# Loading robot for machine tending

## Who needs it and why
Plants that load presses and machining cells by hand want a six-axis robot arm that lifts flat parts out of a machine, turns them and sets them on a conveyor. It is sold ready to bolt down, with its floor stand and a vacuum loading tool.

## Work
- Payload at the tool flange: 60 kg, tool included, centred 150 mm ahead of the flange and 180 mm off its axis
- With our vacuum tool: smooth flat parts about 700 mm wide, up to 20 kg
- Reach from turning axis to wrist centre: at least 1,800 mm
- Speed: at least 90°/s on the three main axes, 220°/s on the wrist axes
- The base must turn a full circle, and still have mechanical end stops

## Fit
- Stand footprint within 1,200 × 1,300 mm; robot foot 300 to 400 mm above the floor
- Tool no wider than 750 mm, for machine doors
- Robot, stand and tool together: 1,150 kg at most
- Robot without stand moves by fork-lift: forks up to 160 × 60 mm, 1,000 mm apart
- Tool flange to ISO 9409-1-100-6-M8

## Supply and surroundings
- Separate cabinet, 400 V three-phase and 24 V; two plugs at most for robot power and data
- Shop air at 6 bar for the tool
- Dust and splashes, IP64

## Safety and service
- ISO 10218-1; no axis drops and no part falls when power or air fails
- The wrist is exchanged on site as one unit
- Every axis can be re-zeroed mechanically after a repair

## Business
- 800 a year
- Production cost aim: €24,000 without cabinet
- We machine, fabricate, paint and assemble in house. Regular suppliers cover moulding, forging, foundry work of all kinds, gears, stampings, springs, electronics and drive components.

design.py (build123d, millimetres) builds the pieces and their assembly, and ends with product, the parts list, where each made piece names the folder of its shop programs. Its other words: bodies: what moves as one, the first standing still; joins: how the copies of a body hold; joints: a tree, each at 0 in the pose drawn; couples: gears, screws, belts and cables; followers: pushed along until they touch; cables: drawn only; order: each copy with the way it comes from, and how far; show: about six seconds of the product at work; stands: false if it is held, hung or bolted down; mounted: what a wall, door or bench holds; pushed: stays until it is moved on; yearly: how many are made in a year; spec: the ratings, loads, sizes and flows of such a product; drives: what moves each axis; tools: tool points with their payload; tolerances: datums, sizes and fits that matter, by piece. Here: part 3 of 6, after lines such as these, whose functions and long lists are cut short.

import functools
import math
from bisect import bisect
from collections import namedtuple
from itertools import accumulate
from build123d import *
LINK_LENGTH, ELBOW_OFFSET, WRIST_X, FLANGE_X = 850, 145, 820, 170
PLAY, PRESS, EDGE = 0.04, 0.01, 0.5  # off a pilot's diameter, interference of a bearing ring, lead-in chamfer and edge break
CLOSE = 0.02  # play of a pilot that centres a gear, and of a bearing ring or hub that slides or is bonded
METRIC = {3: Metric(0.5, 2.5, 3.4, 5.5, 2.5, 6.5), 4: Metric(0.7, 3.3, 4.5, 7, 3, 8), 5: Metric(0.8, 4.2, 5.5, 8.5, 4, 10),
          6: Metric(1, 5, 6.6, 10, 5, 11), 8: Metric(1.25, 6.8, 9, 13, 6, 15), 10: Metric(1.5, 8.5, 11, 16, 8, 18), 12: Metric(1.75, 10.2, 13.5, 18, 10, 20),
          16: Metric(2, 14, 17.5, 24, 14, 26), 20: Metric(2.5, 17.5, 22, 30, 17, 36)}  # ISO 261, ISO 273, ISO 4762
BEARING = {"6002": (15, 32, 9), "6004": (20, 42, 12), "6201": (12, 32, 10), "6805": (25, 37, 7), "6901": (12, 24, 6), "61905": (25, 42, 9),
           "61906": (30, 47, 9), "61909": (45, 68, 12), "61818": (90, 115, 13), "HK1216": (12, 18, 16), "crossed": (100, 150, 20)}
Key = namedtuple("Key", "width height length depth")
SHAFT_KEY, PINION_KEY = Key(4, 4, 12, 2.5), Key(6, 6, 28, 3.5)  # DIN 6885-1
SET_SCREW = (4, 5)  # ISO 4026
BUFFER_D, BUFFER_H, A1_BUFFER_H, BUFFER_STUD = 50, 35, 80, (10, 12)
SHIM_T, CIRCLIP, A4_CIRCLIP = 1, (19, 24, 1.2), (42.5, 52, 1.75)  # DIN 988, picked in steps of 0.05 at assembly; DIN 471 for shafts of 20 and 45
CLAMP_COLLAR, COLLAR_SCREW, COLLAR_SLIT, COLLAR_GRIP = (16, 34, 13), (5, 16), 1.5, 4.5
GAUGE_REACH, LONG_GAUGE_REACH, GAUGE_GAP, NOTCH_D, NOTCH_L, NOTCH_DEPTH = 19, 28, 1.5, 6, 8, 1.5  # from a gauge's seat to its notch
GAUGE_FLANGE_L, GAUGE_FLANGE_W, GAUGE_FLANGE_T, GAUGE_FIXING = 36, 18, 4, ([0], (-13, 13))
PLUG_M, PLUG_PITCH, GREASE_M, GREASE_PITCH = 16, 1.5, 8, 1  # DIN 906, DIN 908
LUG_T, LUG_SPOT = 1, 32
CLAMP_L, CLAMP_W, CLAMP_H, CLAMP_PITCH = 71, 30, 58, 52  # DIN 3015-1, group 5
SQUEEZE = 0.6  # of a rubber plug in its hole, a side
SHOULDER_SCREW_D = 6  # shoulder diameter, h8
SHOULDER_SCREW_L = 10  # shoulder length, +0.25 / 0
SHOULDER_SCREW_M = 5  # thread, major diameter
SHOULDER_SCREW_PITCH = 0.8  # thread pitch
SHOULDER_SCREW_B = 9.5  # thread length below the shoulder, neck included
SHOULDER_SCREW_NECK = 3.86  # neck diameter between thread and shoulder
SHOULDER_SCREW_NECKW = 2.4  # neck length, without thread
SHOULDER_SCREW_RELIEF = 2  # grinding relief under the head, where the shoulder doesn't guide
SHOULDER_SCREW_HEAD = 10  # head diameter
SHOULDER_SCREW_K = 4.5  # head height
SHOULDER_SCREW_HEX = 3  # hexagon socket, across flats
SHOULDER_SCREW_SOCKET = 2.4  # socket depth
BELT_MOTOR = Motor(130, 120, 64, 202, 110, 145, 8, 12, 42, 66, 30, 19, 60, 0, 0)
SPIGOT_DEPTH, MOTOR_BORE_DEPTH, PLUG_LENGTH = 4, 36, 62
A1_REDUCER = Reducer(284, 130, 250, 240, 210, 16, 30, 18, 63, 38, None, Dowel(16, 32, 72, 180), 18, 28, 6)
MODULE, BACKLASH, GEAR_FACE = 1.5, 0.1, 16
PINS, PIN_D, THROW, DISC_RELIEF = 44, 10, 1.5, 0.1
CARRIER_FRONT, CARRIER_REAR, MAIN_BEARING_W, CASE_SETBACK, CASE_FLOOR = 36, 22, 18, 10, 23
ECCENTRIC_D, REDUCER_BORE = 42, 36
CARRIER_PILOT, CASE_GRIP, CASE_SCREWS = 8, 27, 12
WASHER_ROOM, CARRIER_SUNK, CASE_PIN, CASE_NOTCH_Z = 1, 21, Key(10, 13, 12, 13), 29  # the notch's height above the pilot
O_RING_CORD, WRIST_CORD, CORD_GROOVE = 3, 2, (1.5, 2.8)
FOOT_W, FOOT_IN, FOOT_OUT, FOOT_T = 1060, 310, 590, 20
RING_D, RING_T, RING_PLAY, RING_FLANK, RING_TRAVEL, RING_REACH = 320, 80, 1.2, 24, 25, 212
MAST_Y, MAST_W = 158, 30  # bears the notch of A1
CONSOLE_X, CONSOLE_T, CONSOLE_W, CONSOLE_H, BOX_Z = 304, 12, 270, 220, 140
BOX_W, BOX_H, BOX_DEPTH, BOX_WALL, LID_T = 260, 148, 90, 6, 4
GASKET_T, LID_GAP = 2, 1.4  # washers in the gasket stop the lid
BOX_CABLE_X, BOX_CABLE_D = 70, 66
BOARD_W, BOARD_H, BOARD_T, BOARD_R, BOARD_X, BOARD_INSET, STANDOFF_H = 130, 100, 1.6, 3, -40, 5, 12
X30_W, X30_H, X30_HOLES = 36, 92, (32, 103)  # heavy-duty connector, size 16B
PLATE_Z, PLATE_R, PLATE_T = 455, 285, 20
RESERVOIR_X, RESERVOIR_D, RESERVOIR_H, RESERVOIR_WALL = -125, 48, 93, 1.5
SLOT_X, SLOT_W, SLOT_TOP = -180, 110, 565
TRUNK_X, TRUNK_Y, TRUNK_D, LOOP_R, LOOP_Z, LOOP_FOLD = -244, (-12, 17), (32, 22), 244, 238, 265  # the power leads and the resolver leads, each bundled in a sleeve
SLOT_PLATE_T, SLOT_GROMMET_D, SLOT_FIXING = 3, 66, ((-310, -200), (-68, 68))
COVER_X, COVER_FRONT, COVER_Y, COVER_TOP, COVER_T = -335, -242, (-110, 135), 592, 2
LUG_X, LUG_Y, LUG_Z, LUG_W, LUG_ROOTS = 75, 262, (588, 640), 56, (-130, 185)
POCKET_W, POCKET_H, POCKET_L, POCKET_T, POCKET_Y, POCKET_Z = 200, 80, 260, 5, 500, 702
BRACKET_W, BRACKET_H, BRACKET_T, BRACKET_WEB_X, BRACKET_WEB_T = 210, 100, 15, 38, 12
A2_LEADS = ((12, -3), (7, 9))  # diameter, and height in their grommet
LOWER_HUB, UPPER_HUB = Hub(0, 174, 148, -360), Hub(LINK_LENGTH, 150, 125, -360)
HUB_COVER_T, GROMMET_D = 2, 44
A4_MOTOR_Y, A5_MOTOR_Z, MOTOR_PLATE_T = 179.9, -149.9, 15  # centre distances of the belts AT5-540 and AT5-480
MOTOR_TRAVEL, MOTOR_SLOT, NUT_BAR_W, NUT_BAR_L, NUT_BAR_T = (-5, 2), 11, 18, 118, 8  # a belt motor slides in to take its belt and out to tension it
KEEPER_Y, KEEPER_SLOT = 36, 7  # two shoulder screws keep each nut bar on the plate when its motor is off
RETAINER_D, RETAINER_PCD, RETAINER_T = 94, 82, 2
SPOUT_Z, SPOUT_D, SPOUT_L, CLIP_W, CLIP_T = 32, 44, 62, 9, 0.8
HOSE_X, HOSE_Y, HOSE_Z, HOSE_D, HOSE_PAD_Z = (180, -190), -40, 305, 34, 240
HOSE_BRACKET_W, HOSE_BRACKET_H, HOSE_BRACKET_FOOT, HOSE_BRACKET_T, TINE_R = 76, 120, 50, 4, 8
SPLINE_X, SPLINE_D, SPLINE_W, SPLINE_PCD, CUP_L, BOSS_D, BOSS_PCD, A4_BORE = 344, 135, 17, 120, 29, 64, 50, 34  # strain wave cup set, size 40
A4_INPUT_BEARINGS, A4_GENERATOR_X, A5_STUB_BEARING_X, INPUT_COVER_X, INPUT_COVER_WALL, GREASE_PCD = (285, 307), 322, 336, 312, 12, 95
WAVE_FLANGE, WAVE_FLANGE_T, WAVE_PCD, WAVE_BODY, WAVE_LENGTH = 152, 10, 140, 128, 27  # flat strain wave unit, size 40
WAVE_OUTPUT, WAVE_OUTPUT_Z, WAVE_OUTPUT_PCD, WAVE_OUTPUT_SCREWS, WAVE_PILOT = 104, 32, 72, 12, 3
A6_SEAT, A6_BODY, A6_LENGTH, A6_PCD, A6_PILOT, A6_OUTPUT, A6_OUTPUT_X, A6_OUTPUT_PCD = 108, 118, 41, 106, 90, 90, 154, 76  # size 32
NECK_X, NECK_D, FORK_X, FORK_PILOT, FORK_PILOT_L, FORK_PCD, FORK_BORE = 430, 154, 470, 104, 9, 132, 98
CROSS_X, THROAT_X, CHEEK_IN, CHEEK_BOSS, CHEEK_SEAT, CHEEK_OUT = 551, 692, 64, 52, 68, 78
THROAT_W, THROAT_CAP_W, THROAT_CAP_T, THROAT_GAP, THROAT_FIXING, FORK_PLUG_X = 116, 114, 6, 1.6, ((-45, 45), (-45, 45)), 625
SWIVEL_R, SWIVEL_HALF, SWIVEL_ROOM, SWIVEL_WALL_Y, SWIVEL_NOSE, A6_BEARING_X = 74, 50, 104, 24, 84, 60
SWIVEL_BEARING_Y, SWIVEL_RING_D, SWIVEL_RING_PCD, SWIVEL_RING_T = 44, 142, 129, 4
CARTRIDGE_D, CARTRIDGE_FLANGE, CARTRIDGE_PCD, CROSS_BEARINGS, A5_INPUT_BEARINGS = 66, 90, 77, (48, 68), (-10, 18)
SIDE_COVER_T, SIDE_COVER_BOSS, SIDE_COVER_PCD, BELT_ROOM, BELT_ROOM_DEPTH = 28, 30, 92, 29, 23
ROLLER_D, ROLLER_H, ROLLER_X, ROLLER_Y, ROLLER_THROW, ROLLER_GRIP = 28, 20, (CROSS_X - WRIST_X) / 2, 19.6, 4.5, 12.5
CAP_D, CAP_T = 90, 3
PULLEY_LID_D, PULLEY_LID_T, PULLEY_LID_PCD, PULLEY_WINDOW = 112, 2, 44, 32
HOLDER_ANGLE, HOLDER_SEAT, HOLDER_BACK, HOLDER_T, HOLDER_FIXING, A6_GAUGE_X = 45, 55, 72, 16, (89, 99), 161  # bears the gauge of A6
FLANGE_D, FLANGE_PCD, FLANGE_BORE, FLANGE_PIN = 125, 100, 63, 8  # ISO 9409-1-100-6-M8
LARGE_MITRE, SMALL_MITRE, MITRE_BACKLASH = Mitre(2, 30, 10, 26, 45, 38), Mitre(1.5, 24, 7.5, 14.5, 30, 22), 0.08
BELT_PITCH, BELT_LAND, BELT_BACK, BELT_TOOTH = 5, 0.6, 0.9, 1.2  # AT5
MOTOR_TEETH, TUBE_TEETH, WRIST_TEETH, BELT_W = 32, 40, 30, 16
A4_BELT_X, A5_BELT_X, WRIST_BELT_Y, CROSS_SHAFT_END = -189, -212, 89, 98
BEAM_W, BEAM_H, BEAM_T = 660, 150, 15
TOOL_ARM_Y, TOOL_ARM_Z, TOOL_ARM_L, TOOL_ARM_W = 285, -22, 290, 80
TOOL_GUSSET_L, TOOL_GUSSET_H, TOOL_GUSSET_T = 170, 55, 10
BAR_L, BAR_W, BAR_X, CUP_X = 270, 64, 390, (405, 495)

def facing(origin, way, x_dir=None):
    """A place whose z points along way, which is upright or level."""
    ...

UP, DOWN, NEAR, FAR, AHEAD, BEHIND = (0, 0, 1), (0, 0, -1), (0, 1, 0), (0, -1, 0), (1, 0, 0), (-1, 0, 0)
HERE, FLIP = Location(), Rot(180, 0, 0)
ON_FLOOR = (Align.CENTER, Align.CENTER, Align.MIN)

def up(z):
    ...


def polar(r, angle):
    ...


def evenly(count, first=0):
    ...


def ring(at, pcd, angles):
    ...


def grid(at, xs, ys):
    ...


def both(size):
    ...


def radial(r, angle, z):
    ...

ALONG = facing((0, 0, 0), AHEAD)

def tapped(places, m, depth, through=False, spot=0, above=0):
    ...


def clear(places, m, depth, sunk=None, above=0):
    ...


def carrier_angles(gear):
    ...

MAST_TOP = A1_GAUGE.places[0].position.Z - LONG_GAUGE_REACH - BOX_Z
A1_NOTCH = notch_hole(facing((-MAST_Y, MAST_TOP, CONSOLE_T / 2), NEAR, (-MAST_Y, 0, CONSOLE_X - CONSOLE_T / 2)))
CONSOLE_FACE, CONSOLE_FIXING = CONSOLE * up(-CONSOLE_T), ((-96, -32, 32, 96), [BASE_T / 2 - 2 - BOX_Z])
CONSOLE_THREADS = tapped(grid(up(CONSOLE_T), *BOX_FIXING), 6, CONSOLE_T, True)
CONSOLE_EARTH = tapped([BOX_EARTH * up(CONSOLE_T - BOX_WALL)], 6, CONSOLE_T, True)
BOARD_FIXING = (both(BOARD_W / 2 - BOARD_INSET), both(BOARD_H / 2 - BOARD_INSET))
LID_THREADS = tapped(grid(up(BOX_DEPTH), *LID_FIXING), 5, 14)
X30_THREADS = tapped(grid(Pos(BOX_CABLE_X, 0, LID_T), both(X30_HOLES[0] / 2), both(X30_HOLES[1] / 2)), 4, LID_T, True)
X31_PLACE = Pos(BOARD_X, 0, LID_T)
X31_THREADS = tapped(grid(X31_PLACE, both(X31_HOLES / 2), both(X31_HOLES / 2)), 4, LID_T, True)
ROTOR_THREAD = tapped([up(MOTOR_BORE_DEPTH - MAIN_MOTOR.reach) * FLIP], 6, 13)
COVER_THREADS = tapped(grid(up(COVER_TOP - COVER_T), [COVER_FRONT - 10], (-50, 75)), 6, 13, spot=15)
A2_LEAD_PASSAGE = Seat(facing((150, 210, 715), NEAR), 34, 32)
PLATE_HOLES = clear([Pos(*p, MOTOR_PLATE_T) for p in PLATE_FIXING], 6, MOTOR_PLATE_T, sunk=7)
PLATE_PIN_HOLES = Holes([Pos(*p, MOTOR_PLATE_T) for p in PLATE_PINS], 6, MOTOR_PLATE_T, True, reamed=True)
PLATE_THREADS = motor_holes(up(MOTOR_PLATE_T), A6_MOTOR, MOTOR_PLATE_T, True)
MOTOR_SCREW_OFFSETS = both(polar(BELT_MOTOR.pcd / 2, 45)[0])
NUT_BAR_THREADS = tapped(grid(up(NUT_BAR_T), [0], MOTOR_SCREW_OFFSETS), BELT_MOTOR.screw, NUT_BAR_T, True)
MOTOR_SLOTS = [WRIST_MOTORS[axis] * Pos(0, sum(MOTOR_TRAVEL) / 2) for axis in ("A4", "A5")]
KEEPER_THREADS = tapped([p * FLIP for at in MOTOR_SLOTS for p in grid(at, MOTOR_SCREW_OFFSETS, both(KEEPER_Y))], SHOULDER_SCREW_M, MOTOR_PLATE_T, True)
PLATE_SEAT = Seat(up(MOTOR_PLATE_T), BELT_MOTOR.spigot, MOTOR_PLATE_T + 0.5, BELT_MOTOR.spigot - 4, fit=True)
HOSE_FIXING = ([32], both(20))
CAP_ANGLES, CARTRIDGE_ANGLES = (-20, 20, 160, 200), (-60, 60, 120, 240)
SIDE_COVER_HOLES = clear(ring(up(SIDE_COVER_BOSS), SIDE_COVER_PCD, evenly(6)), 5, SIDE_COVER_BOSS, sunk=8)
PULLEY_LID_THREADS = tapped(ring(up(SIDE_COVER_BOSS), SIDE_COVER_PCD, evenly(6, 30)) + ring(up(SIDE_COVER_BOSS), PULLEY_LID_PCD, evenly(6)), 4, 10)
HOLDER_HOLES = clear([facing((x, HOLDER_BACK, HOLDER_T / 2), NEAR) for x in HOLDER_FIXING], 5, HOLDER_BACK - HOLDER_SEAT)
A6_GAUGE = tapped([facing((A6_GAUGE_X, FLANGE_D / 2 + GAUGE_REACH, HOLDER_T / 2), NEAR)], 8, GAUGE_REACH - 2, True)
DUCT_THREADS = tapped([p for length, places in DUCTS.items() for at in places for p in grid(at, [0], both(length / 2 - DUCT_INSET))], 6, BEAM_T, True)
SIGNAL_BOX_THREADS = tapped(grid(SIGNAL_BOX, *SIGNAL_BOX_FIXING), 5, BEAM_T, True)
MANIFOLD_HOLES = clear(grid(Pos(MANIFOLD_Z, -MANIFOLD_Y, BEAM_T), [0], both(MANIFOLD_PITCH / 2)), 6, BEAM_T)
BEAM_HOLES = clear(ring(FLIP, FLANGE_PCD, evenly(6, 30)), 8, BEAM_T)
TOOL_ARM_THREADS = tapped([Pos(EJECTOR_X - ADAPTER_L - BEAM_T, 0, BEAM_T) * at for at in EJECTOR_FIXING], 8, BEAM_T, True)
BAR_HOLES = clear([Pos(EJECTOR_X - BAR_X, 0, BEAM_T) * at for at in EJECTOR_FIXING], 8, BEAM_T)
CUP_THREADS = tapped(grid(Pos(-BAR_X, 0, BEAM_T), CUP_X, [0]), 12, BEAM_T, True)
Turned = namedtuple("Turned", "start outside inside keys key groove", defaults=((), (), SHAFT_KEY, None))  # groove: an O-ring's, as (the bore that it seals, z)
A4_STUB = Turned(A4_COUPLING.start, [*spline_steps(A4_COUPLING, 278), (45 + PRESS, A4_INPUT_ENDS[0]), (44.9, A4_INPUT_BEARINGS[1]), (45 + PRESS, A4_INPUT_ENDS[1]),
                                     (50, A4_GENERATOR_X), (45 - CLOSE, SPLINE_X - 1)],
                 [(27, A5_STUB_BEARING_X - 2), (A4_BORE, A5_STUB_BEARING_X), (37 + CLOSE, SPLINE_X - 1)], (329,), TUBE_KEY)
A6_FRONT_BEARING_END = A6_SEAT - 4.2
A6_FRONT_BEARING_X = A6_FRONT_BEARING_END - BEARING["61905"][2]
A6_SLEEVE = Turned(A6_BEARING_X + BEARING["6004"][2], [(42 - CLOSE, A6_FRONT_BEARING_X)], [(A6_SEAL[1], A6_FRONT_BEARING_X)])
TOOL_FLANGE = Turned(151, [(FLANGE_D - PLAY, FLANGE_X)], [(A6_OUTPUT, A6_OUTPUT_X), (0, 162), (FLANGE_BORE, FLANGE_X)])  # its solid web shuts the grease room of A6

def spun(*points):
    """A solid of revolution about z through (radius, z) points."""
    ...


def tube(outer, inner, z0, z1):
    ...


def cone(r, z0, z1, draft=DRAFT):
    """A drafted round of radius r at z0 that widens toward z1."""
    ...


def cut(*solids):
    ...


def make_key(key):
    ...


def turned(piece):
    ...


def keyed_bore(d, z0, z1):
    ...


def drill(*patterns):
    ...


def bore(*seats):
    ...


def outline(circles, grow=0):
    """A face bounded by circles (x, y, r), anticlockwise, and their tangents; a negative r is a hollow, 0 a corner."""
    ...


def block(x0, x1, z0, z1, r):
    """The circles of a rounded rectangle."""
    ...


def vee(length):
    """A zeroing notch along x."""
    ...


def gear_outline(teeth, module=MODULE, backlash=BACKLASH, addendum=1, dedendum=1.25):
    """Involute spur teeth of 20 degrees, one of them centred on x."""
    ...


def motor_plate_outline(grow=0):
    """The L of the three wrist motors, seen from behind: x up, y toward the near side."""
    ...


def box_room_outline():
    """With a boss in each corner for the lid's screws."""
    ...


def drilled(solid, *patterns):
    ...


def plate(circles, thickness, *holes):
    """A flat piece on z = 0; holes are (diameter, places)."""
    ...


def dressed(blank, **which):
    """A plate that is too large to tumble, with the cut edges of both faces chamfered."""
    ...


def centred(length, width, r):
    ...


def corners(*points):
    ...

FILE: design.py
def make_trailing_stop():  # the column's pin drags its tooth on to a buffer of the base, so A1 turns more than once round
    flanks = [(Rot(0, 0, side * RING_FLANK) * Pos(u, -side * A1_BUFFER_H / 2)).position for side in both(1) for u in (RING_REACH, RING_D / 2 - 20)[::side]]
    with BuildPart() as stop:
        with BuildSketch() as flat:
            Circle(RING_D / 2)
            Polygon(*flanks, align=None)
            fillet(flat.vertices(), 5)
            Circle(A1_REDUCER.case / 2 + RING_PLAY, mode=Mode.SUBTRACT)
        extrude(amount=RING_T)
    return stop.part


def console_blank():
    half, low, top, out = CONSOLE_W / 2 - 8, 10 - BOX_Z, CONSOLE_H - BOX_Z, 4 - MAST_Y - MAST_W / 2
    edge = [(-half, low, 8), (half, low, 8), (half, top - 8, 8), (-85, top + 20, -20), (out + MAST_W - 8, MAST_TOP - 4, 4), (out, MAST_TOP - 4, 4), (out, top, 4)]
    return plate(edge, CONSOLE_T, (BOX_CABLE_D, [Pos(BOX_CABLE_X, 0)]), (METRIC[8].clear, grid(HERE, *CONSOLE_FIXING)))


def make_console():
    return drilled(dressed(console_blank()), CONSOLE_THREADS, CONSOLE_EARTH, A1_NOTCH)


def lid_blank():
    with BuildPart() as lid:
        add(plate(centred(BOX_W, BOX_H, 12), LID_T, (METRIC[5].clear, LID_THREADS.places), (20.4, [X31_PLACE])))
        with Locations((BOX_CABLE_X, 0)):
            Box(X30_W, X30_H - 4, 3 * LID_T, mode=Mode.SUBTRACT)
    return lid.part


def make_junction_box_lid():
    return drilled(lid_blank(), X30_THREADS, X31_THREADS)


def make_lid_gasket():
    with BuildPart() as gasket:
        add(plate(centred(BOX_W, BOX_H, 12), GASKET_T, (12, LID_THREADS.places)))
        extrude(box_room_outline(), amount=GASKET_T, dir=UP, mode=Mode.SUBTRACT)
    return gasket.part


def make_converter_board():
    return plate(centred(BOARD_W, BOARD_H, BOARD_R), BOARD_T, (3.2, grid(HERE, *BOARD_FIXING)))


def angle_section(leg_x, leg_y, t):
    """A bent L with its outer corner at the origin; the inside radius is one thickness."""
    return outline([(2 * t, 2 * t, 2 * t), *corners((leg_x, 0), (leg_x, t)), (2 * t, 2 * t, -t), *corners((t, leg_y), (0, leg_y))])


def make_harness_cover():
    """Closes the column's harness slot: a back with a top and a near side folded from it."""
    low, reach, bend = PLATE_Z + PLATE_T + 4, COVER_FRONT - COVER_X, 2 * COVER_T
    with BuildPart() as cover:
        extrude(Plane((COVER_X, COVER_Y[0], COVER_TOP), AHEAD, NEAR) * angle_section(reach, COVER_TOP - low, COVER_T), amount=COVER_Y[1] - COVER_Y[0] - bend - COVER_T)
        extrude(Plane((COVER_X, COVER_Y[1], low), FAR, UP) * angle_section(2 * bend, reach, COVER_T), amount=COVER_TOP - low - bend - COVER_T)
        with Locations((COVER_FRONT, COVER_Y[1], COVER_TOP)):
            Box(reach - bend - COVER_T, bend + COVER_T, COVER_T, align=Align.MAX)
        with Locations((COVER_FRONT, COVER_Y[1], COVER_TOP - COVER_T - 0.5)):
            Box(reach - bend - COVER_T, COVER_T, bend, align=Align.MAX)
        drill(clear([at * up(COVER_T) for at in COVER_THREADS.places], 6, COVER_T))
    return cover.part


def make_slot_plate():  # closes the harness slot from below
    return plate(block(COVER_X + 3, SLOT_X + 4, *both(SLOT_W / 2 + 23), 6), SLOT_PLATE_T, (SLOT_GROMMET_D, [Pos(TRUNK_X, 0)]), (METRIC[6].clear, grid(HERE, *SLOT_FIXING)))


@functools.cache
def make_fork_pocket():
    with BuildPart() as pocket:
        with BuildSketch(Plane.YZ):
            RectangleRounded(POCKET_W, POCKET_H, 2 * POCKET_T)
            RectangleRounded(POCKET_W - 2 * POCKET_T, POCKET_H - 2 * POCKET_T, POCKET_T, mode=Mode.SUBTRACT)
        extrude(amount=POCKET_L / 2, both=True)
    return pocket.part


@functools.cache
def make_pocket_plate():
    return plate(centred(BRACKET_H, BRACKET_W, 10), BRACKET_T, (METRIC[16].clear, grid(HERE, both((LUG_Z[1] - LUG_Z[0]) / 2), both(LUG_X))))


@functools.cache
def make_pocket_web():
    root, tip, z = LUG_Y + BRACKET_T, POCKET_Y - POCKET_W / 2, sum(LUG_Z) / 2
    return plate(corners((root, z - 40), (tip, POCKET_Z - 29), (tip, POCKET_Z + 29), (root, z + 40)), BRACKET_WEB_T)


def hub_cover(hub):
    pcd = 2 * hub.room + 26
    return plate(Face(Wire.make_circle(pcd / 2 + 9)), HUB_COVER_T, (GROMMET_D, [HERE]), (METRIC[6].clear, ring(HERE, pcd, evenly(6))))


def make_lower_hub_cover():
    return dressed(hub_cover(LOWER_HUB))


def make_upper_hub_cover():
    return hub_cover(UPPER_HUB)


def motor_plate_blank():
    """The spigots and screws of the two belt motors slide in slots."""
    with BuildPart() as blank:
        add(plate(motor_plate_outline(), MOTOR_PLATE_T, (PLATE_SEAT.rough, [HERE])))
        with BuildSketch():
            with Locations(*MOTOR_SLOTS):
                SlotCenterToCenter(MOTOR_TRAVEL[1] - MOTOR_TRAVEL[0], BELT_MOTOR.spigot + 1, rotation=90)
                with Locations(*grid(HERE, MOTOR_SCREW_OFFSETS, MOTOR_SCREW_OFFSETS)):
                    SlotCenterToCenter(MOTOR_TRAVEL[1] - MOTOR_TRAVEL[0], MOTOR_SLOT, rotation=90)
        extrude(amount=MOTOR_PLATE_T, mode=Mode.SUBTRACT)
    return blank.part


def make_motor_plate():
    with BuildPart() as part:
        add(dressed(motor_plate_blank()))
        bore(PLATE_SEAT)
        drill(PLATE_HOLES, PLATE_PIN_HOLES, PLATE_THREADS, KEEPER_THREADS)
    return part.part


def nut_bar_blank():
    with BuildPart() as bar:
        add(plate(centred(NUT_BAR_W, NUT_BAR_L, 6), NUT_BAR_T))
        with BuildSketch():
            with Locations(*grid(HERE, [0], both(KEEPER_Y))):
                SlotCenterToCenter(MOTOR_TRAVEL[1] - MOTOR_TRAVEL[0], KEEPER_SLOT, rotation=90)
        extrude(amount=NUT_BAR_T, mode=Mode.SUBTRACT)
    return bar.part


@functools.cache
def make_nut_bar():
    return drilled(nut_bar_blank(), NUT_BAR_THREADS)


def make_bearing_retainer():
    return plate(Face(Wire.make_circle(RETAINER_D / 2)), RETAINER_T, (BEARING["61909"][1] - 6, [HERE]), (METRIC[5].clear, ring(HERE, RETAINER_PCD, evenly(4, 45))))


def make_swivel_clamp_ring():
    return plate(Face(Wire.make_circle(SWIVEL_RING_D / 2)), SWIVEL_RING_T, (BEARING["61818"][1] - 6, [HERE]), (METRIC[4].clear, ring(HERE, SWIVEL_RING_PCD, evenly(12, 15))))


def make_throat_cap():  # shuts the fork's oil room
    return plate(centred(THROAT_CAP_W, THROAT_CAP_W, 12), THROAT_CAP_T, (METRIC[6].clear, grid(HERE, *THROAT_FIXING)))


def make_throat_gasket():
    return plate(centred(THROAT_CAP_W, THROAT_CAP_W, 12), GASKET_T, (FORK_BORE, [HERE]), (12, grid(HERE, *THROAT_FIXING)))


def gauge_holder_blank():  # reaches from the swivel over the rim of the tool flange
    heel, over, rim, top = HOLDER_FIXING[0] - 6, A6_BODY / 2 + 2, FLANGE_D / 2 + 2.5, FLANGE_D / 2 + GAUGE_REACH
    return plate(corners((heel, HOLDER_SEAT), (A6_SEAT - 1, HOLDER_SEAT), (A6_SEAT - 1, over), (TOOL_FLANGE.start - 3, rim), (FLANGE_X - 1, rim), (FLANGE_X - 1, top),
                         (A6_GAUGE_X - 12, top), (A6_GAUGE_X - 30, HOLDER_BACK), (heel, HOLDER_BACK)), HOLDER_T)


def make_gauge_holder():
    return drilled(gauge_holder_blank(), HOLDER_HOLES, A6_GAUGE)


@functools.cache
def make_hose_bracket():
    """A forked upright; the hose's grommet sits in the eye at the foot of the slot."""
    eye = HOSE_Z - HOSE_PAD_Z
    with BuildPart() as bracket:
        extrude(Plane.XZ * angle_section(HOSE_BRACKET_FOOT, HOSE_BRACKET_H, HOSE_BRACKET_T), amount=HOSE_BRACKET_W / 2, both=True)
        with BuildSketch(Plane.YZ):
            with Locations((0, eye)):
                Circle(GROMMET_D / 2)
                Rectangle(HOSE_D, HOSE_BRACKET_H, align=(Align.CENTER, Align.MIN))
        extrude(amount=HOSE_BRACKET_T, mode=Mode.SUBTRACT)
        fillet(bracket.edges().filter_by(Axis.X).group_by(Axis.Z)[-1], TINE_R)
        drill(clear(grid(up(HOSE_BRACKET_T), *HOSE_FIXING), 6, HOSE_BRACKET_T))
    return bracket.part


@functools.cache
def make_wrist_cap():
    return plate(Face(Wire.make_circle(CAP_D / 2)), CAP_T, (METRIC[5].clear, ring(HERE, CARTRIDGE_PCD, CAP_ANGLES)))


@functools.cache
def make_pulley_lid():
    """Shuts the window over a wrist pulley."""
    return plate(Face(Wire.make_circle(PULLEY_LID_D / 2)), PULLEY_LID_T, (METRIC[5].sink, SIDE_COVER_HOLES.places), (METRIC[4].clear, PULLEY_LID_THREADS.places))


def beam_blank():
    return plate(centred(BEAM_H, BEAM_W, 5), BEAM_T, (50, [HERE]))


def make_tool_beam():
    return drilled(dressed(beam_blank(), holes=True), BEAM_HOLES, DUCT_THREADS, SIGNAL_BOX_THREADS, MANIFOLD_HOLES)


def tool_arm_blank():
    return plate(block(0, TOOL_ARM_L, *both(TOOL_ARM_W / 2), 2), BEAM_T)


@functools.cache
def make_tool_arm():
    return drilled(tool_arm_blank(), TOOL_ARM_THREADS)


@functools.cache
def make_tool_gusset():
    return plate(corners((0, 0), (TOOL_GUSSET_L, 0), (TOOL_GUSSET_L, 12), (0, TOOL_GUSSET_H)), TOOL_GUSSET_T)


def cup_bar_blank():
    return plate(centred(BAR_L, BAR_W, 3), BEAM_T)


@functools.cache
def make_cup_bar():
    return drilled(cup_bar_blank(), BAR_HOLES, CUP_THREADS)


# ================================================================ bought: servomotors; the flange bears on z = 0 and the shaft points down
def motor_outline(side, corner):
    with BuildSketch() as shape:
        Rectangle(side, side)
        Rectangle(2 * corner, 2 * corner, rotation=45, mode=Mode.INTERSECT)
        fillet(shape.vertices(), 8)
    return shape.sketch


def sockets(m):
    """The mouths of the power and the resolver socket."""
    x = m.body / 2 + 20
    if m.plugs:
        return [facing((x, -18 * m.plugs, m.length - z), (0, m.plugs, 0)) for z in (m.cap + 45, m.cap - 22)]
    return [facing((x, y, m.length - m.cap - 45), DOWN) for y in both(17)]


def socket(mouth):
    """An angled M23 socket."""
    with BuildPart() as part:
        add(mouth * spun((0, -40), (9, -40), (13, -36), (13, 0), (11.5, 0), (11.5, 8), (0, 8)))
        with Locations((mouth * up(-24)).position - Vector(14, 0, 0)):
            Box(28, 24, 24)
    return part.part


def motor_stack(m):
    """Where the stator begins and ends, and where the rear bearing and the cap begin."""
    shield = m.length - m.cap
    return 34, shield - 62, shield - 14, shield


@functools.cache
def make_motor_housing(m):
    begin, end, bearing, shield = motor_stack(m)
    with BuildPart() as housing:
        extrude(motor_outline(m.flange, m.pcd / 2 + m.screw + 2), amount=m.plate)
        with BuildSketch(Plane.XY.offset(m.plate)):
            add(motor_outline(m.body, m.corner + 12))
            with PolarLocations(m.pcd / 2, 4, 45):  # flutes for the key
                Circle(m.pcd / 2 - m.corner + 1, mode=Mode.SUBTRACT)
        extrude(amount=shield - m.plate)
        add(tube(m.spigot - CLOSE, 0, 0.5 - SPIGOT_DEPTH, 0))
        if m.plugs:  # terminal cover
            extrude(facing((m.body / 2, 0, shield - 42), AHEAD) * outline(centred(76, 76, 8)), amount=5)
        for mouth in sockets(m)[:1 if m.plugs else 2]:
            add(socket(mouth))
        cut(tube(m.body - 14, 0, begin - 12, bearing), tube(m.journal + 24, 0, -SPIGOT_DEPTH, shield))
        drill(clear(ring(up(m.plate), m.pcd, evenly(4, 45)), m.screw, m.plate))
    return housing.part


@functools.cache
def make_motor_cap(m):
    shield = motor_stack(m)[3]
    with BuildPart() as cap:
        extrude(up(shield) * motor_outline(m.body - 4, m.corner), amount=m.cap - 8, taper=3)
        chamfer(cap.edges().group_by(Axis.Z)[-1], 4)
        add(spun((0, m.length - 9), (24, m.length - 9), (17, m.length), (0, m.length)))
        for mouth in sockets(m)[1:] if m.plugs else []:
            add(socket(mouth))
        cut(tube(m.body - 56, 0, shield, m.length - 13))
        for at in ring(up(shield + m.cap // 4), 2 * m.corner - 20, evenly(4, 45)):  # the cap's screws in their pockets
            cut(at * cone(m.body // 8, 0, m.cap, 5))
            add(at * tube(10, 0, 0, 5))
            cut(at * hexagon(5, 2, 5))
    return cap.part


@functools.cache
def make_motor_stator(m):  # laminations and end windings
    begin, end, r, bore_r = *motor_stack(m)[:2], m.body / 2 - 7, m.gap / 2 + 0.5
    return spun((bore_r, begin), (bore_r + 4, begin - 10), (r - 6, begin - 10), (r, begin), (r, end), (r - 6, end + 10), (bore_r + 4, end + 10), (bore_r, end))

@functools.cache
def make_motor_brake(m):
    bearing = motor_stack(m)[2]
    return tube(m.body - 30, m.journal + 1, bearing - 34, bearing)


@functools.cache
def make_motor_resolver(m):  # size 21
    shield = motor_stack(m)[3]
    return spun((9, shield), (m.journal / 2 + 16, shield), (m.journal / 2 + 16, shield + 4), (26, shield + 4), (26, shield + 26), (9, shield + 26))


@functools.cache
def make_motor_bearing(m):
    return tube(m.journal + 24, m.journal + 0.1, 0, 14)


@functools.cache
def make_motor_rotor(m):
    begin, end, bearing, shield = motor_stack(m)
    with BuildPart() as rotor:
        add(turned(Turned(-m.reach, [(m.shaft, -1), (m.journal, 14.2), (m.journal + 8, begin), (m.gap, end), (m.journal, shield - 0.2), (17, shield + 26)])))
        if m.plugs:  # takes the pinion and its screw
            floor = MOTOR_BORE_DEPTH - m.reach
            cut(keyed_bore(m.bore, -m.reach, floor))
            drill(ROTOR_THREAD)
        elif m.bore:  # a hollow shaft whose slit end a collar draws shut
            cut(keyed_bore(m.bore, -m.reach, 18))
            with Locations(up(-m.reach)):
                Box(2 * m.shaft, SHAFT_KEY.width, m.reach - 1, align=ON_FLOOR, mode=Mode.SUBTRACT)
        else:
            with Locations((m.shaft / 2 - PINION_KEY.depth + PINION_KEY.height / 2, 0, 2 - m.reach)):
                Box(PINION_KEY.height, PINION_KEY.width, m.reach - 12, align=ON_FLOOR)
    return rotor.part


@functools.cache
def make_motor_plug():
    return spun((11.5, 0), (14, 0), (14, 20), (12.5, 21), (12.5, PLUG_LENGTH - 14), (10, PLUG_LENGTH - 12), (9, PLUG_LENGTH), (0, PLUG_LENGTH), (0, 9), (11.5, 9))


# ================================================================ bought: cycloidal reducers; the carrier's face is z = 0
def crank_radius(gear):
    return MODULE * (gear.pinion + gear.wheel) / 2


def crank_places(gear):
    return ring(HERE, 2 * crank_radius(gear), evenly(3))


def pin_radius(gear):
    return gear.carrier / 2 + 7


def ratio(gear):
    return PINS * gear.wheel / gear.pinion


def post_outlines(gear, grow=0):
    r = gear.carrier / 2 - 28
    return [outline([(*polar(crank_radius(gear) - 8, a), 9), (*polar(r, a - 19), 12), (*polar(r, a + 19), 12)], grow) for a in evenly(3, 60)]


def case_threads(gear):
    return tapped(ring(FLIP, gear.case_pcd, evenly(CASE_SCREWS)), 12, CASE_FLOOR - 3)._replace(depth=CASE_FLOOR - 2.9, through=True)


def carrier_threads(gear):
    return tapped(ring(HERE, gear.carrier_pcd, carrier_angles(gear)), gear.screw, 24)


def disc_places(gear):
    return [Pos(0, THROW, -CARRIER_FRONT - 0.5 - gear.disc), Pos(0, -THROW, -CARRIER_FRONT - 1.5 - gear.disc) * FLIP]


def carrier_length(gear):
    return CARRIER_FRONT + 2 * (gear.disc + 1) + CARRIER_REAR


def main_bearing_z(gear):
    return -CARRIER_FRONT, 2 - carrier_length(gear)


@functools.cache
def make_reducer_case(gear, phase):
    """The ring with its pins, standing on its own seat."""
    r, top = gear.carrier / 2, gear.length - CASE_SETBACK
    front, rear = main_bearing_z(gear)
    low, high = gear.length + rear + MAIN_BEARING_W, gear.length + front
    with BuildPart() as case:
        add(turned(Turned(0, [(gear.case - PLAY, top)], [(gear.case_pcd - 44, CASE_FLOOR), (2 * r + 24, low), (2 * pin_radius(gear), high), (2 * r + 24, top)])))
        with BuildSketch(Plane.XY.offset(low + 1)):
            with PolarLocations(pin_radius(gear), PINS, phase):
                Circle(PIN_D / 2)
        extrude(amount=high - low - 2)
        cut(tube(gear.case_pcd - 24, gear.case_pcd - 32, 0, 0.8 * O_RING_CORD))
        drill(case_threads(gear))
        if gear.notch is not None:
            cut(radial(gear.case / 2, gear.notch, gear.pilot + CASE_NOTCH_Z) * vee(10), Rot(0, 0, 180 / CASE_SCREWS) * Pos(gear.case_pcd / 2, 0) * make_key(CASE_PIN))
    return case.part


@functools.cache
def make_reducer_carrier(gear):
    back = carrier_length(gear)
    with BuildPart() as carrier:
        add(turned(Turned(-CARRIER_FRONT, [(gear.carrier - CLOSE, 0)])))
        add(tube(gear.carrier - PLAY, 0, -back, CARRIER_REAR - back))
        extrude([up(-back) * post for post in post_outlines(gear)], amount=back - CARRIER_FRONT)
        cut(tube(REDUCER_BORE, 0, -back, 0), tube(gear.carrier - 2, gear.carrier - 10, -0.8 * O_RING_CORD, 0))
        for at in crank_places(gear):
            cut(at * tube(MODULE * (gear.wheel + 3), 0, -GEAR_FACE - 0.2, 0), at * tube(gear.journal + 0.1, 0, -back, 0))
        d, length, r, angle = gear.dowel
        cut(Rot(0, 0, angle) * Pos(r, 0) * FLIP * make_key(Key(d, length / 2 + 1, d + 2, length / 2 + 1)))
        drill(carrier_threads(gear))
    return carrier.part


@functools.cache
def make_reducer_crank(gear):
    with BuildPart() as crank:
        extrude(up(-GEAR_FACE) * gear_outline(gear.wheel), amount=GEAR_FACE - 1.5, dir=UP)
        add(tube(gear.journal, 0, -carrier_length(gear), -GEAR_FACE))
        for at in disc_places(gear):
            add(at * tube(ECCENTRIC_D, 0, 0, gear.disc + 0.3))
    return crank.part


@functools.cache
def make_reducer_disc(gear):
    """One lobe less than the ring has pins; the second disc is the same piece turned over."""
    def flank(turn):
        r, a = pin_radius(gear), 360 * turn / (PINS - 1)
        centre = Vector(polar(r, a + 90)) - Vector(polar(THROW, PINS * a + 90))
        normal = Vector(polar(r, a + 90)) - Vector(polar(THROW * PINS, PINS * a + 90))
        return centre - normal.normalized() * (PIN_D / 2 + DISC_RELIEF)

    lobes = [Edge.make_spline([flank(k + j / 16) for j in range(17)]) for k in range(PINS - 1)]
    with BuildPart() as disc:
        with BuildSketch():
            add(Face(Wire(lobes)))
            add(post_outlines(gear, THROW + 1), mode=Mode.SUBTRACT)
            Circle(REDUCER_BORE / 2, mode=Mode.SUBTRACT)
            with Locations(*crank_places(gear)):
                Circle(ECCENTRIC_D / 2 + 0.05, mode=Mode.SUBTRACT)
        extrude(amount=gear.disc)
    return disc.part


@functools.cache
def make_reducer_bearing(gear):
    """Angular contact main bearing: two rings joined by their balls."""
    d = gear.carrier
    with BuildPart() as bearing:
        add([tube(d + 7, d + 0.1, 0, MAIN_BEARING_W), tube(d + 24, d + 17, 0, MAIN_BEARING_W)])
        with Locations(up(MAIN_BEARING_W / 2)):
            Torus(d / 2 + 6, 4.5)
    return bearing.part


# ================================================================ bought: strain wave reducers; the output looks along z
SPLINE_HOLES = clear(ring(up(-SPLINE_W) * FLIP, SPLINE_PCD, evenly(12)), 6, SPLINE_W)
BOSS_THREADS = tapped(ring(up(CUP_L), BOSS_PCD, evenly(8)), 8, 13, True)
WAVE_HOLES = clear(ring(up(-WAVE_FLANGE_T) * FLIP, WAVE_PCD, evenly(12)), 5, WAVE_FLANGE_T, sunk=5.5)
WAVE_COVER_THREADS = tapped(ring(up(-WAVE_FLANGE_T) * FLIP, SIDE_COVER_PCD, evenly(6, 30)), 5, 9, True)
WAVE_OUTPUT_THREADS = tapped(ring(up(WAVE_OUTPUT_Z), WAVE_OUTPUT_PCD, evenly(WAVE_OUTPUT_SCREWS, 15)), 8, 13, True)
A6_HOLES = clear(ring(up(A6_SEAT + A6_LENGTH), A6_PCD, evenly(8, 22.5)), 5, A6_LENGTH, sunk=6)
A6_OUTPUT_THREADS = tapped(ring(up(A6_OUTPUT_X), A6_OUTPUT_PCD, evenly(6)), 6, 13, True)


@functools.cache
def make_wave_housing():
    inside = [(BEARING["6002"][1], -1), (WAVE_OUTPUT + 0.2, 19), (WAVE_OUTPUT + 10.2, 25), (WAVE_OUTPUT + 0.2, WAVE_LENGTH)]
    return drilled(turned(Turned(-WAVE_FLANGE_T, [(WAVE_FLANGE - PLAY, 0), (WAVE_BODY - PLAY, WAVE_LENGTH)], inside)), WAVE_HOLES, WAVE_COVER_THREADS)


@functools.cache
def make_wave_output():
    """Flexspline, crossed roller ring and output flange."""
    outside = [(WAVE_OUTPUT - PLAY, 19.1), (WAVE_OUTPUT + 10, 24.9), (WAVE_OUTPUT - PLAY, WAVE_OUTPUT_Z)]
    return drilled(turned(Turned(0, outside, [(WAVE_OUTPUT - 3, 17), (32, WAVE_OUTPUT_Z)])), WAVE_OUTPUT_THREADS)


def make_a4_circular_spline():
    return drilled(turned(Turned(-SPLINE_W, [(SPLINE_D - CLOSE, 0)], [(WAVE_OUTPUT + 0.2, 0)])), SPLINE_HOLES)


def make_a4_flexspline():
    """The cup, with the tapped clamping ring on its boss."""
    return drilled(turned(Turned(1 - SPLINE_W, [(WAVE_OUTPUT - PLAY, CUP_L - 7), (BOSS_D - CLOSE, CUP_L)], [(WAVE_OUTPUT - 3, CUP_L - 13), (A4_BORE, CUP_L)])), BOSS_THREADS)


def make_a4_wave_generator():
    with BuildPart() as generator:
        add(turned(Turned(A4_GENERATOR_X - SPLINE_X, [(56, 0.5 - SPLINE_W), (WAVE_OUTPUT - 3.4, 0)])))
        cut(keyed_bore(A4_STUB.outside[-1][0] + CLOSE, A4_GENERATOR_X - SPLINE_X, 0))
    return generator.part


A5_GENERATOR = Turned(CHEEK_SEAT - CROSS_SHAFT_END, [(12 + PRESS, A5_INPUT_BEARINGS[0]), (15 + PRESS, -1), (19, 0), (WAVE_OUTPUT - 3.4, 16), (19, A5_INPUT_BEARINGS[1]), (15 + PRESS, 28)],
                      keys=(CHEEK_SEAT - WRIST_BELT_Y,))


def make_a5_wave_generator():
    return turned(A5_GENERATOR)


def make_a6_reducer_housing():
    inside = [(33, A6_SEAT + 4), (A6_OUTPUT + 0.2, 139), (A6_OUTPUT + 6.2, 142), (A6_OUTPUT + 0.2, A6_SEAT + A6_LENGTH)]
    return drilled(turned(Turned(A6_SEAT - 4, [(A6_PILOT - PLAY, A6_SEAT), (A6_BODY, A6_SEAT + A6_LENGTH)], inside)), A6_HOLES)


def make_a6_reducer_output():
    outside = [(A6_OUTPUT - PLAY, 139.1), (A6_OUTPUT + 6, 141.9), (A6_OUTPUT - PLAY, A6_OUTPUT_X)]
    return drilled(turned(Turned(A6_SEAT + 5, outside, [(A6_OUTPUT - 3, 135), (20, A6_OUTPUT_X)])), A6_OUTPUT_THREADS)


A6_GENERATOR = Turned(SMALL_MITRE.front, [(12 + PRESS, SMALL_MITRE.back + SHIM_T), (20, A6_BEARING_X - CIRCLIP[2]), (CIRCLIP[0], A6_BEARING_X + 0.1), (20 + PRESS, A6_SLEEVE.start),
                                         (24.9, A6_FRONT_BEARING_X), (25 + PRESS, A6_FRONT_BEARING_END), (29, A6_SEAT + 5), (A6_OUTPUT - 3.4, 134)], keys=(22.5,))


def make_a6_wave_generator():
    return turned(A6_GENERATOR)


# ================================================================ bought: gears, pulleys, belts, bearings
def set_screw_hole(shaft, outside, z=3):
    """Opposite the keyway."""
    return tapped([radial(outside / 2, 180, z)], SET_SCREW[0], (outside - shaft) / 2 + 0.5, True)


def mitre_set_screw(gear, shaft):
    return set_screw_hole(shaft, gear.hub, gear.back - 4.5)


def pulley_set_screw(teeth, shaft):
    return set_screw_hole(shaft, 2 * (pitch_radius(teeth) - BELT_LAND))


@functools.cache
def make_mitre_gear(gear, shaft):
    """Straight mitre gear, the cone's apex at the origin. The teeth stand a quarter pitch off the keyway, so that like meshes with like."""
    m, distance = gear.module, gear.module * gear.teeth / math.sqrt(2)
    toe = 1 - gear.face / distance

    def at(height, scale=1):  # radius and z of a point on the back cone, that far above the pitch cone
        return (distance + height) * scale / math.sqrt(2), (distance - height) * scale / math.sqrt(2)

    half = [(h * m, math.pi * m / 4 + MITRE_BACKLASH / 4 + h * m * math.tan(math.radians(20)) + (h * m) ** 2 * 2 / distance) for h in (-1.25, -0.6, 0, 0.6, 1.2)]
    profile = half + [(h, -w) for h, w in half[::-1]]
    gap = Solid.make_loft([Wire.make_polygon([(at(h, s)[0], w * s, at(h, s)[1]) for h, w in profile]) for s in (toe - 0.03, 1.03)], ruled=True)
    heel, inner = at(-2 * m), at(-2 * m, toe)
    with BuildPart() as wheel:
        add(spun((0, gear.front), (inner[0] - 1, gear.front), inner, at(m, toe), at(m), heel, (gear.hub / 2, heel[1]), (gear.hub / 2, gear.back), (0, gear.back)))
        cut(*[Rot(0, 0, a) * gap for a in evenly(gear.teeth, 90 / gear.teeth)], keyed_bore(shaft + PRESS + CLOSE, 0, gear.back))
        drill(mitre_set_screw(gear, shaft))
    return wheel.part


def pitch_radius(teeth):
    return teeth * BELT_PITCH / (2 * math.pi)


@functools.cache
def make_pulley(teeth, shaft, flanged=True, hub=None):
    """AT5 pulley, its belt centred on z = 0. hub: diameter, from, to."""
    r = pitch_radius(teeth) - BELT_LAND
    with BuildPart() as pulley:
        with BuildSketch():
            Circle(r)
            with PolarLocations(r, teeth, 90):
                Polygon((0.2, -1.9), (0.2, 1.9), (-BELT_TOOTH - 0.1, 1.3), (-BELT_TOOTH - 0.1, -1.3), align=None, mode=Mode.SUBTRACT)
        extrude(amount=BELT_W / 2 + 1, both=True)
        for side in (-1, 1) if flanged else ():
            add(tube(2 * r + 5, 0, side * (BELT_W / 2 + 1), side * (BELT_W / 2 + 2)))
        if hub:
            add(tube(hub[0], 0, *hub[1:]))
        cut(keyed_bore(shaft + PRESS + CLOSE, -30, 30))
        drill(pulley_set_screw(teeth, shaft))
    return pulley.part


@functools.cache
def make_belt(first, second, distance, rollers=False):
    """An endless AT5 belt round pulleys of so many teeth, the first at the origin and the second along x; rollers spread both runs."""
    idlers = [[(distance / 2, y, ROLLER_D / 2 + BELT_TOOTH + BELT_LAND)] * rollers for y in both(ROLLER_Y)]
    wheels = [(0, 0, pitch_radius(first)), *idlers[0], (distance, 0, pitch_radius(second)), *idlers[1]]
    cords = outline(wheels).outer_wire()
    length, start = cords.length, cords.param_at_point((-pitch_radius(first), 0, 0))
    inward, count = -math.copysign(1, (cords % start).Y), round(length / BELT_PITCH)

    def at(s, depth):  # s along the pitch line from the back of the first pulley
        u = (start + s / length) % 1
        return cords @ u + Vector(UP).cross(cords % u) * inward * depth

    tooth = [(-1.65, BELT_LAND), (-1.15, BELT_LAND + BELT_TOOTH), (1.15, BELT_LAND + BELT_TOOTH), (1.65, BELT_LAND)]
    inside = Wire.make_polygon([at(k * length / count + u, depth) for k in range(count) for u, depth in tooth])
    with BuildPart() as belt:
        extrude(Face(outline(wheels, BELT_BACK).outer_wire(), [inside]), amount=BELT_W / 2, both=True)
    return belt.part


def make_tension_roller():
    """Its eccentric hub stands at mid throw; a belt's two rollers lengthen its path by 0.8 to 4 mm."""
    with BuildPart() as roller:
        add(Pos(ROLLER_THROW, 0) * turned(Turned(0, [(22, 2), (ROLLER_D, ROLLER_H)])))
        drill(clear([up(ROLLER_H)], 6, ROLLER_H, sunk=ROLLER_H - ROLLER_GRIP))
    return roller.part


@functools.cache
def raceway(name, play=0):
    """The track in the inner ring, by which the balls keep the two rings together"""
    d, outer, width = BEARING[name]
    r = (d + 0.32 * (outer - d)) / 2 + play
    return r, [(r, 0.3 * width), (r - EDGE, 0.4 * width), (r - EDGE, 0.6 * width), (r, 0.7 * width)]


def make_inner_ring(name):
    (d, _, width), (r, track) = BEARING[name], raceway(name)
    return spun((d / 2, 0), (r, 0), *track, (r, width), (d / 2, width))


@functools.cache
def make_outer_ring(name):
    """With its balls and seals."""
    (d, outer, width), (r, track) = BEARING[name], raceway(name, 0.03)
    land = (outer - 0.3 * (outer - d)) / 2
    return spun((r, 0.3), (land, 0.3), (land, 0), (outer / 2, 0), (outer / 2, width), (land, width), (land, width - 0.3), (r, width - 0.3), *track[::-1])


@functools.cache
def make_needle_bearing():
    d, outer, width = BEARING["HK1216"]
    return tube(outer + 4 * PRESS, d + PLAY, 0, width)


# ================================================================ bought: fasteners, seals and fittings
@functools.cache
def make_screw(m, length, standard="ISO4762"):
    size = METRIC[m]
    r, shank = size.head / 2, [(0, -length), (m / 2 - 0.4, -length), (m / 2, 0.4 - length), (m / 2, 0)]
    with BuildPart() as screw:
        if standard == "ISO4017":
            add(spun(*shank, (0, 0)))
            with BuildSketch():
                RegularPolygon(r, 6, major_radius=False)
            extrude(amount=0.625 * m)
        else:
            top, key = (m, size.key) if standard == "ISO4762" else (0.55 * m, size.key - 1)
            head = [(r, 0), (r, 0.9 * m), (0.88 * r, m)] if standard == "ISO4762" else [(r + 0.25, 0), (r + 0.25, 0.5), (0.8 * r, 0.65 * top), (0.5 * r, top)]
            add(spun(*shank, *head, (0, top)))
            with BuildSketch(Plane.XY.offset(top)):
                RegularPolygon(key / 2, 6, major_radius=False)
            extrude(amount=-0.55 * top, mode=Mode.SUBTRACT)
    return screw.part


def make_shoulder_screw_screw():
    down = (Align.CENTER, Align.CENTER, Align.MAX)
    with BuildPart() as screw:
        with Locations((0, 0, SHOULDER_SCREW_L + SHOULDER_SCREW_K)):
            Cylinder(SHOULDER_SCREW_HEAD / 2, SHOULDER_SCREW_K, align=down)
        chamfer(screw.edges().group_by(Axis.Z)[-1], 0.04 * SHOULDER_SCREW_HEAD)
        with BuildSketch(Plane.XY.offset(SHOULDER_SCREW_L + SHOULDER_SCREW_K)):
            RegularPolygon(SHOULDER_SCREW_HEX / 2, 6, major_radius=False)
        extrude(amount=-SHOULDER_SCREW_SOCKET, mode=Mode.SUBTRACT)
        with Locations((0, 0, SHOULDER_SCREW_L)):
            Cylinder(0.47 * SHOULDER_SCREW_D, SHOULDER_SCREW_RELIEF, align=down)
        with Locations((0, 0, SHOULDER_SCREW_L - SHOULDER_SCREW_RELIEF)):
            Cylinder(SHOULDER_SCREW_D / 2, SHOULDER_SCREW_L - SHOULDER_SCREW_RELIEF, align=down)  # the ground shoulder
        chamfer(screw.edges().group_by(Axis.Z)[0], 0.03 * SHOULDER_SCREW_D)
        Cylinder(SHOULDER_SCREW_NECK / 2, SHOULDER_SCREW_NECKW, align=down)
        with Locations((0, 0, -SHOULDER_SCREW_NECKW)):
            Cylinder(SHOULDER_SCREW_M / 2, SHOULDER_SCREW_B - SHOULDER_SCREW_NECKW, align=down)  # the thread, at its major diameter
        chamfer(screw.edges().group_by(Axis.Z)[0], 0.6 * SHOULDER_SCREW_PITCH)
    return screw.part


COLLAR_SEAT = facing((sum(CLAMP_COLLAR[:2]) / 4, COLLAR_GRIP, CLAMP_COLLAR[2] / 2), NEAR)
COLLAR_THREAD = tapped([COLLAR_SEAT * up(-COLLAR_GRIP - COLLAR_SLIT / 2)], COLLAR_SCREW[0], 14, True)


def make_clamp_collar():
    outer = CLAMP_COLLAR[1]
    with BuildPart() as collar:
        add(make_plain_ring(*CLAMP_COLLAR))
        Box(outer, COLLAR_SLIT, outer, align=(Align.MIN, Align.CENTER, Align.MIN), mode=Mode.SUBTRACT)
        drill(clear([COLLAR_SEAT], COLLAR_SCREW[0], COLLAR_GRIP, sunk=0, above=outer / 2)._replace(sink=9), COLLAR_THREAD)
    return collar.part


@functools.cache
def make_dowel(d, length):
    r, c = d / 2, d / 10
    return spun((0, 0), (r - c, 0), (r, c), (r, length - c), (r - c, length), (0, length))


def make_set_screw(m, length):
    with BuildPart() as screw:
        add(spun((0, -length), (0.39 * m, -length), (m / 2, 0.12 * m - length), (m / 2, 0), (0, 0)))
        cut(hexagon(m / 2, -0.4 * length, 0))
    return screw.part


def hexagon(across, z0, z1):
    with BuildPart() as prism:
        with BuildSketch(Plane.XY.offset(z0)):
            RegularPolygon(across / 2, 6, major_radius=False)
        extrude(amount=z1 - z0)
    return prism.part


@functools.cache
def make_floor_anchor():  # only the stud, washer and nut above the floor
    with BuildPart() as anchor:
        add([tube(20, 0, 0, FOOT_T + 50), tube(44, 0, FOOT_T, FOOT_T + 4), hexagon(30, FOOT_T + 4, FOOT_T + 22)])
    return anchor.part


HEXAGON_STANDOFF_MALE_M = 3  # both threads, major diameter
HEXAGON_STANDOFF_MALE_PITCH = 0.5  # thread pitch
HEXAGON_STANDOFF_MALE_L = 12  # length of the hexagon, the height that it gives
HEXAGON_STANDOFF_MALE_STUD = 6  # stud length
HEXAGON_STANDOFF_MALE_AF = 5.5  # width across flats
HEXAGON_STANDOFF_MALE_DEPTH = 6  # female thread depth


def make_hexagon_standoff_male_standoff():
    up, down = (Align.CENTER, Align.CENTER, Align.MIN), (Align.CENTER, Align.CENTER, Align.MAX)
    with BuildPart() as standoff:
        Cylinder(0.59 * HEXAGON_STANDOFF_MALE_AF, HEXAGON_STANDOFF_MALE_L, align=up)
        chamfer(standoff.edges().filter_by(GeomType.CIRCLE), 0.08 * HEXAGON_STANDOFF_MALE_AF)  # turned ends, which cut the hexagon's corners
        with BuildSketch():
            RegularPolygon(HEXAGON_STANDOFF_MALE_AF / 2, 6, major_radius=False, rotation=30)
        extrude(amount=HEXAGON_STANDOFF_MALE_L, mode=Mode.INTERSECT)
        with Locations((0, 0, HEXAGON_STANDOFF_MALE_L)):
            Cylinder(HEXAGON_STANDOFF_MALE_M / 2, HEXAGON_STANDOFF_MALE_DEPTH, align=down, mode=Mode.SUBTRACT)  # female thread, at its major diameter
        Cylinder(HEXAGON_STANDOFF_MALE_M / 2 - 0.65 * HEXAGON_STANDOFF_MALE_PITCH, 1.5 * HEXAGON_STANDOFF_MALE_PITCH, align=down)  # undercut
        with Locations((0, 0, -1.5 * HEXAGON_STANDOFF_MALE_PITCH)):
            Cylinder(HEXAGON_STANDOFF_MALE_M / 2, HEXAGON_STANDOFF_MALE_STUD - 1.5 * HEXAGON_STANDOFF_MALE_PITCH, align=down)  # stud
        chamfer(standoff.edges().group_by(Axis.Z)[0], 0.6 * HEXAGON_STANDOFF_MALE_PITCH)
    return standoff.part


@functools.cache
def make_gauge_cartridge(reach, flanged=False):
    """A spring holds its pin clear; the dial gauge presses the pin down into the notch."""
    tip, r = GAUGE_GAP - reach, (8 - CLOSE * flanged) / 2
    with BuildPart() as gauge:
        add(spun((0, tip), (1.5, tip + 2), (1.5, tip + 4), (3, tip + 4), (3, -6), (r, -6), (r, 0), (7, 0), (7, 14), (6, 15), (0, 15)))
        if flanged:
            add(plate(centred(GAUGE_FLANGE_W, GAUGE_FLANGE_L, 8), GAUGE_FLANGE_T, (METRIC[4].clear, grid(HERE, *GAUGE_FIXING))))
        else:
            add(hexagon(16, 0, 6))
    return gauge.part


@functools.cache
def make_zero_notch():
    with BuildPart() as pin:
        add(up(-NOTCH_L) * make_dowel(NOTCH_D - CLOSE, NOTCH_L))
        cut(vee(NOTCH_D))
    return pin.part


@functools.cache
def make_oil_plug():
    with BuildPart() as plug:
        add(spun((0, -12), (8, -12), (8, 0), (10.5, 0), (10.5, 3), (0, 3)))
        cut(hexagon(8, -4, 3))
    return plug.part


def make_taper_plug(m):
    with BuildPart() as plug:
        add(tube(m, 0, -8, 0))
        cut(hexagon(m / 2, -5, 0))
    return plug.part


def make_oil_reservoir():  # a clear cup on a hollow stud, in one with its vented filling lid
    floor = 10
    with BuildPart() as reservoir:
        add([tube(PLUG_M, 0, -12, 0), hexagon(22, 0, floor), turned(Turned(floor, [(RESERVOIR_D, RESERVOIR_H)]))])
        cut(tube(RESERVOIR_D - 2 * RESERVOIR_WALL, 0, floor + RESERVOIR_WALL, RESERVOIR_H - RESERVOIR_WALL), tube(10, 0, -12, 2 * floor), tube(1, 0, 2 * floor, RESERVOIR_H))
    return reservoir.part


@functools.cache
def make_plain_ring(bore_d, outer, length):
    return tube(outer, bore_d, 0, length)


def make_earth_lug():
    return plate([(0, 0, 6), (12, 0, 2.5)], LUG_T, (6.4, [HERE]))


@functools.cache
def make_stop_buffer(height):
    """Polyurethane on a steel plate with a stud; it is struck on its end."""
    r, (m, stud) = BUFFER_D / 2, BUFFER_STUD
    return spun((0, -stud), (m / 2, -stud), (m / 2, 0), (r, 0), (r, height - 3), (r - 3, height), (0, height))


@functools.cache
def make_wrist_buffer():
    return spun((0, -9), (3, -9), (3, 0), (10, 0), (10, 9), (8, 11), (0, 11))


@functools.cache
def make_lip_seal(d, outer, width):
    """Its open side, toward the oil, looks along z."""
    r, rim, t = d / 2, outer / 2 + 0.1, min((outer - d) / 8, 2.5)
    return spun((r + 0.6 * t, 0), (rim, 0), (rim, width), (rim - t, width), (rim - t, 2), (r + 1.2 * t, 2), (r + t, width - 0.5), (r + 0.6 * t, width - 0.5), (r - 0.1, width - 2))


def make_circlip(groove, outer, t):  # without its lugs
    with BuildPart() as clip:
        add(make_plain_ring(groove, outer, t))
        Box(outer, 3, 2 * t, align=(Align.MIN, Align.CENTER, Align.CENTER), mode=Mode.SUBTRACT)
    return clip.part


@functools.cache
def make_o_ring(mean, cord=O_RING_CORD):
    with BuildPart() as seal:
        Torus(mean / 2, cord / 2)
    return seal.part


@functools.cache
def make_grommet(wall, bore_d):
    r, hole = GROMMET_D / 2, bore_d / 2
    return spun((hole, -3), (r + 4, -3), (r + 4, 0), (r, 0), (r, wall), (r + 4, wall), (r + 4, wall + 3), (hole, wall + 3))


def make_hose_gland():
    r, hole = GROMMET_D / 2 + SQUEEZE, HOSE_D / 2
    return spun((hole, -12), (r, -12), (r, 0), (r + 8, 0), (r + 8, 8), (r + 2, 10), (r + 2, 22), (hole, 22))


def make_hose_elbow():
    """Turns the harness hose from z to x as it leaves the arm."""
    r = GROMMET_D / 2 + SQUEEZE
    with BuildPart() as elbow:
        add(spun((0, -12), (r, -12), (r, 0), (36, 0), (36, 56), (0, 56)))
        fillet(elbow.edges().sort_by(Axis.Z)[-1], 20)
        add(up(SPOUT_Z) * ALONG * tube(SPOUT_D, 0, 0, SPOUT_L))
        cut(tube(2 * r - 8, 0, -12, 4), spun((0, 3), (32, 3), (32, 38), (24, 49), (0, 52)), up(SPOUT_Z) * ALONG * tube(HOSE_D, 0, 0, SPOUT_L))
    return elbow.part


def make_hose_clip():
    """A band with its worm, drawn into the rubber of the elbow's spout."""
    d = SPOUT_D - SQUEEZE
    worm = facing((d / 2 + 4.5, 0, CLIP_W / 2), NEAR)
    with BuildPart() as clip:
        add([tube(d + 2 * CLIP_T, d, 0, CLIP_W), worm * tube(8, 0, -8, 8), worm * hexagon(7, 8, 13)])
    return clip.part


def make_sealing_cap(d, depth, lip, squeeze=SQUEEZE):
    r = d / 2 + squeeze
    return spun((0, 2), (r + lip - 1, 2), (r + lip, 0), (r, 0), (r, -depth), (r - 3, -depth), (r - 3, -1), (0, -1))


def make_trunk_grommet():
    """Grips both trunks where they leave the junction box."""
    with BuildPart() as grommet:
        add(turned(Turned(-CONSOLE_T, [(BOX_CABLE_D + 2 * SQUEEZE, 0)])))
        cut(*[Pos(0, rise) * tube(d, 0, -CONSOLE_T, 0) for rise, d in zip(TRUNK_Y, TRUNK_D)])
    return grommet.part


def make_slot_grommet():
    """Grips both trunks where they rise into the column."""
    with BuildPart() as grommet:
        add(turned(Turned(-2, [(SLOT_GROMMET_D + 6, 0), (SLOT_GROMMET_D + 2 * SQUEEZE, SLOT_PLATE_T), (SLOT_GROMMET_D + 6, 20)])))
        cut(*[Pos(0, y) * tube(d, 0, -2, 20) for y, d in zip(TRUNK_Y, TRUNK_D)])
    return grommet.part


def make_lead_grommet():
    """Grips the leads of A2 where they leave the column."""
    with BuildPart() as grommet:
        add(turned(Turned(-24, [(A2_LEAD_PASSAGE.d + 2 * SQUEEZE, 0)])))
        cut(*[Pos(rise, 0) * tube(d, 0, -24, 0) for d, rise in A2_LEADS])
    return grommet.part


def make_conduit_clamp():
    with BuildPart() as clamp:
        add(plate(centred(CLAMP_L, CLAMP_W, 4), CLAMP_H, (METRIC[6].clear, grid(HERE, both(CLAMP_PITCH / 2), [0]))))
        cut(facing((0, 0, CLAMP_H / 2), NEAR) * tube(HOSE_D, 0, *both(CLAMP_W)))
    return clamp.part
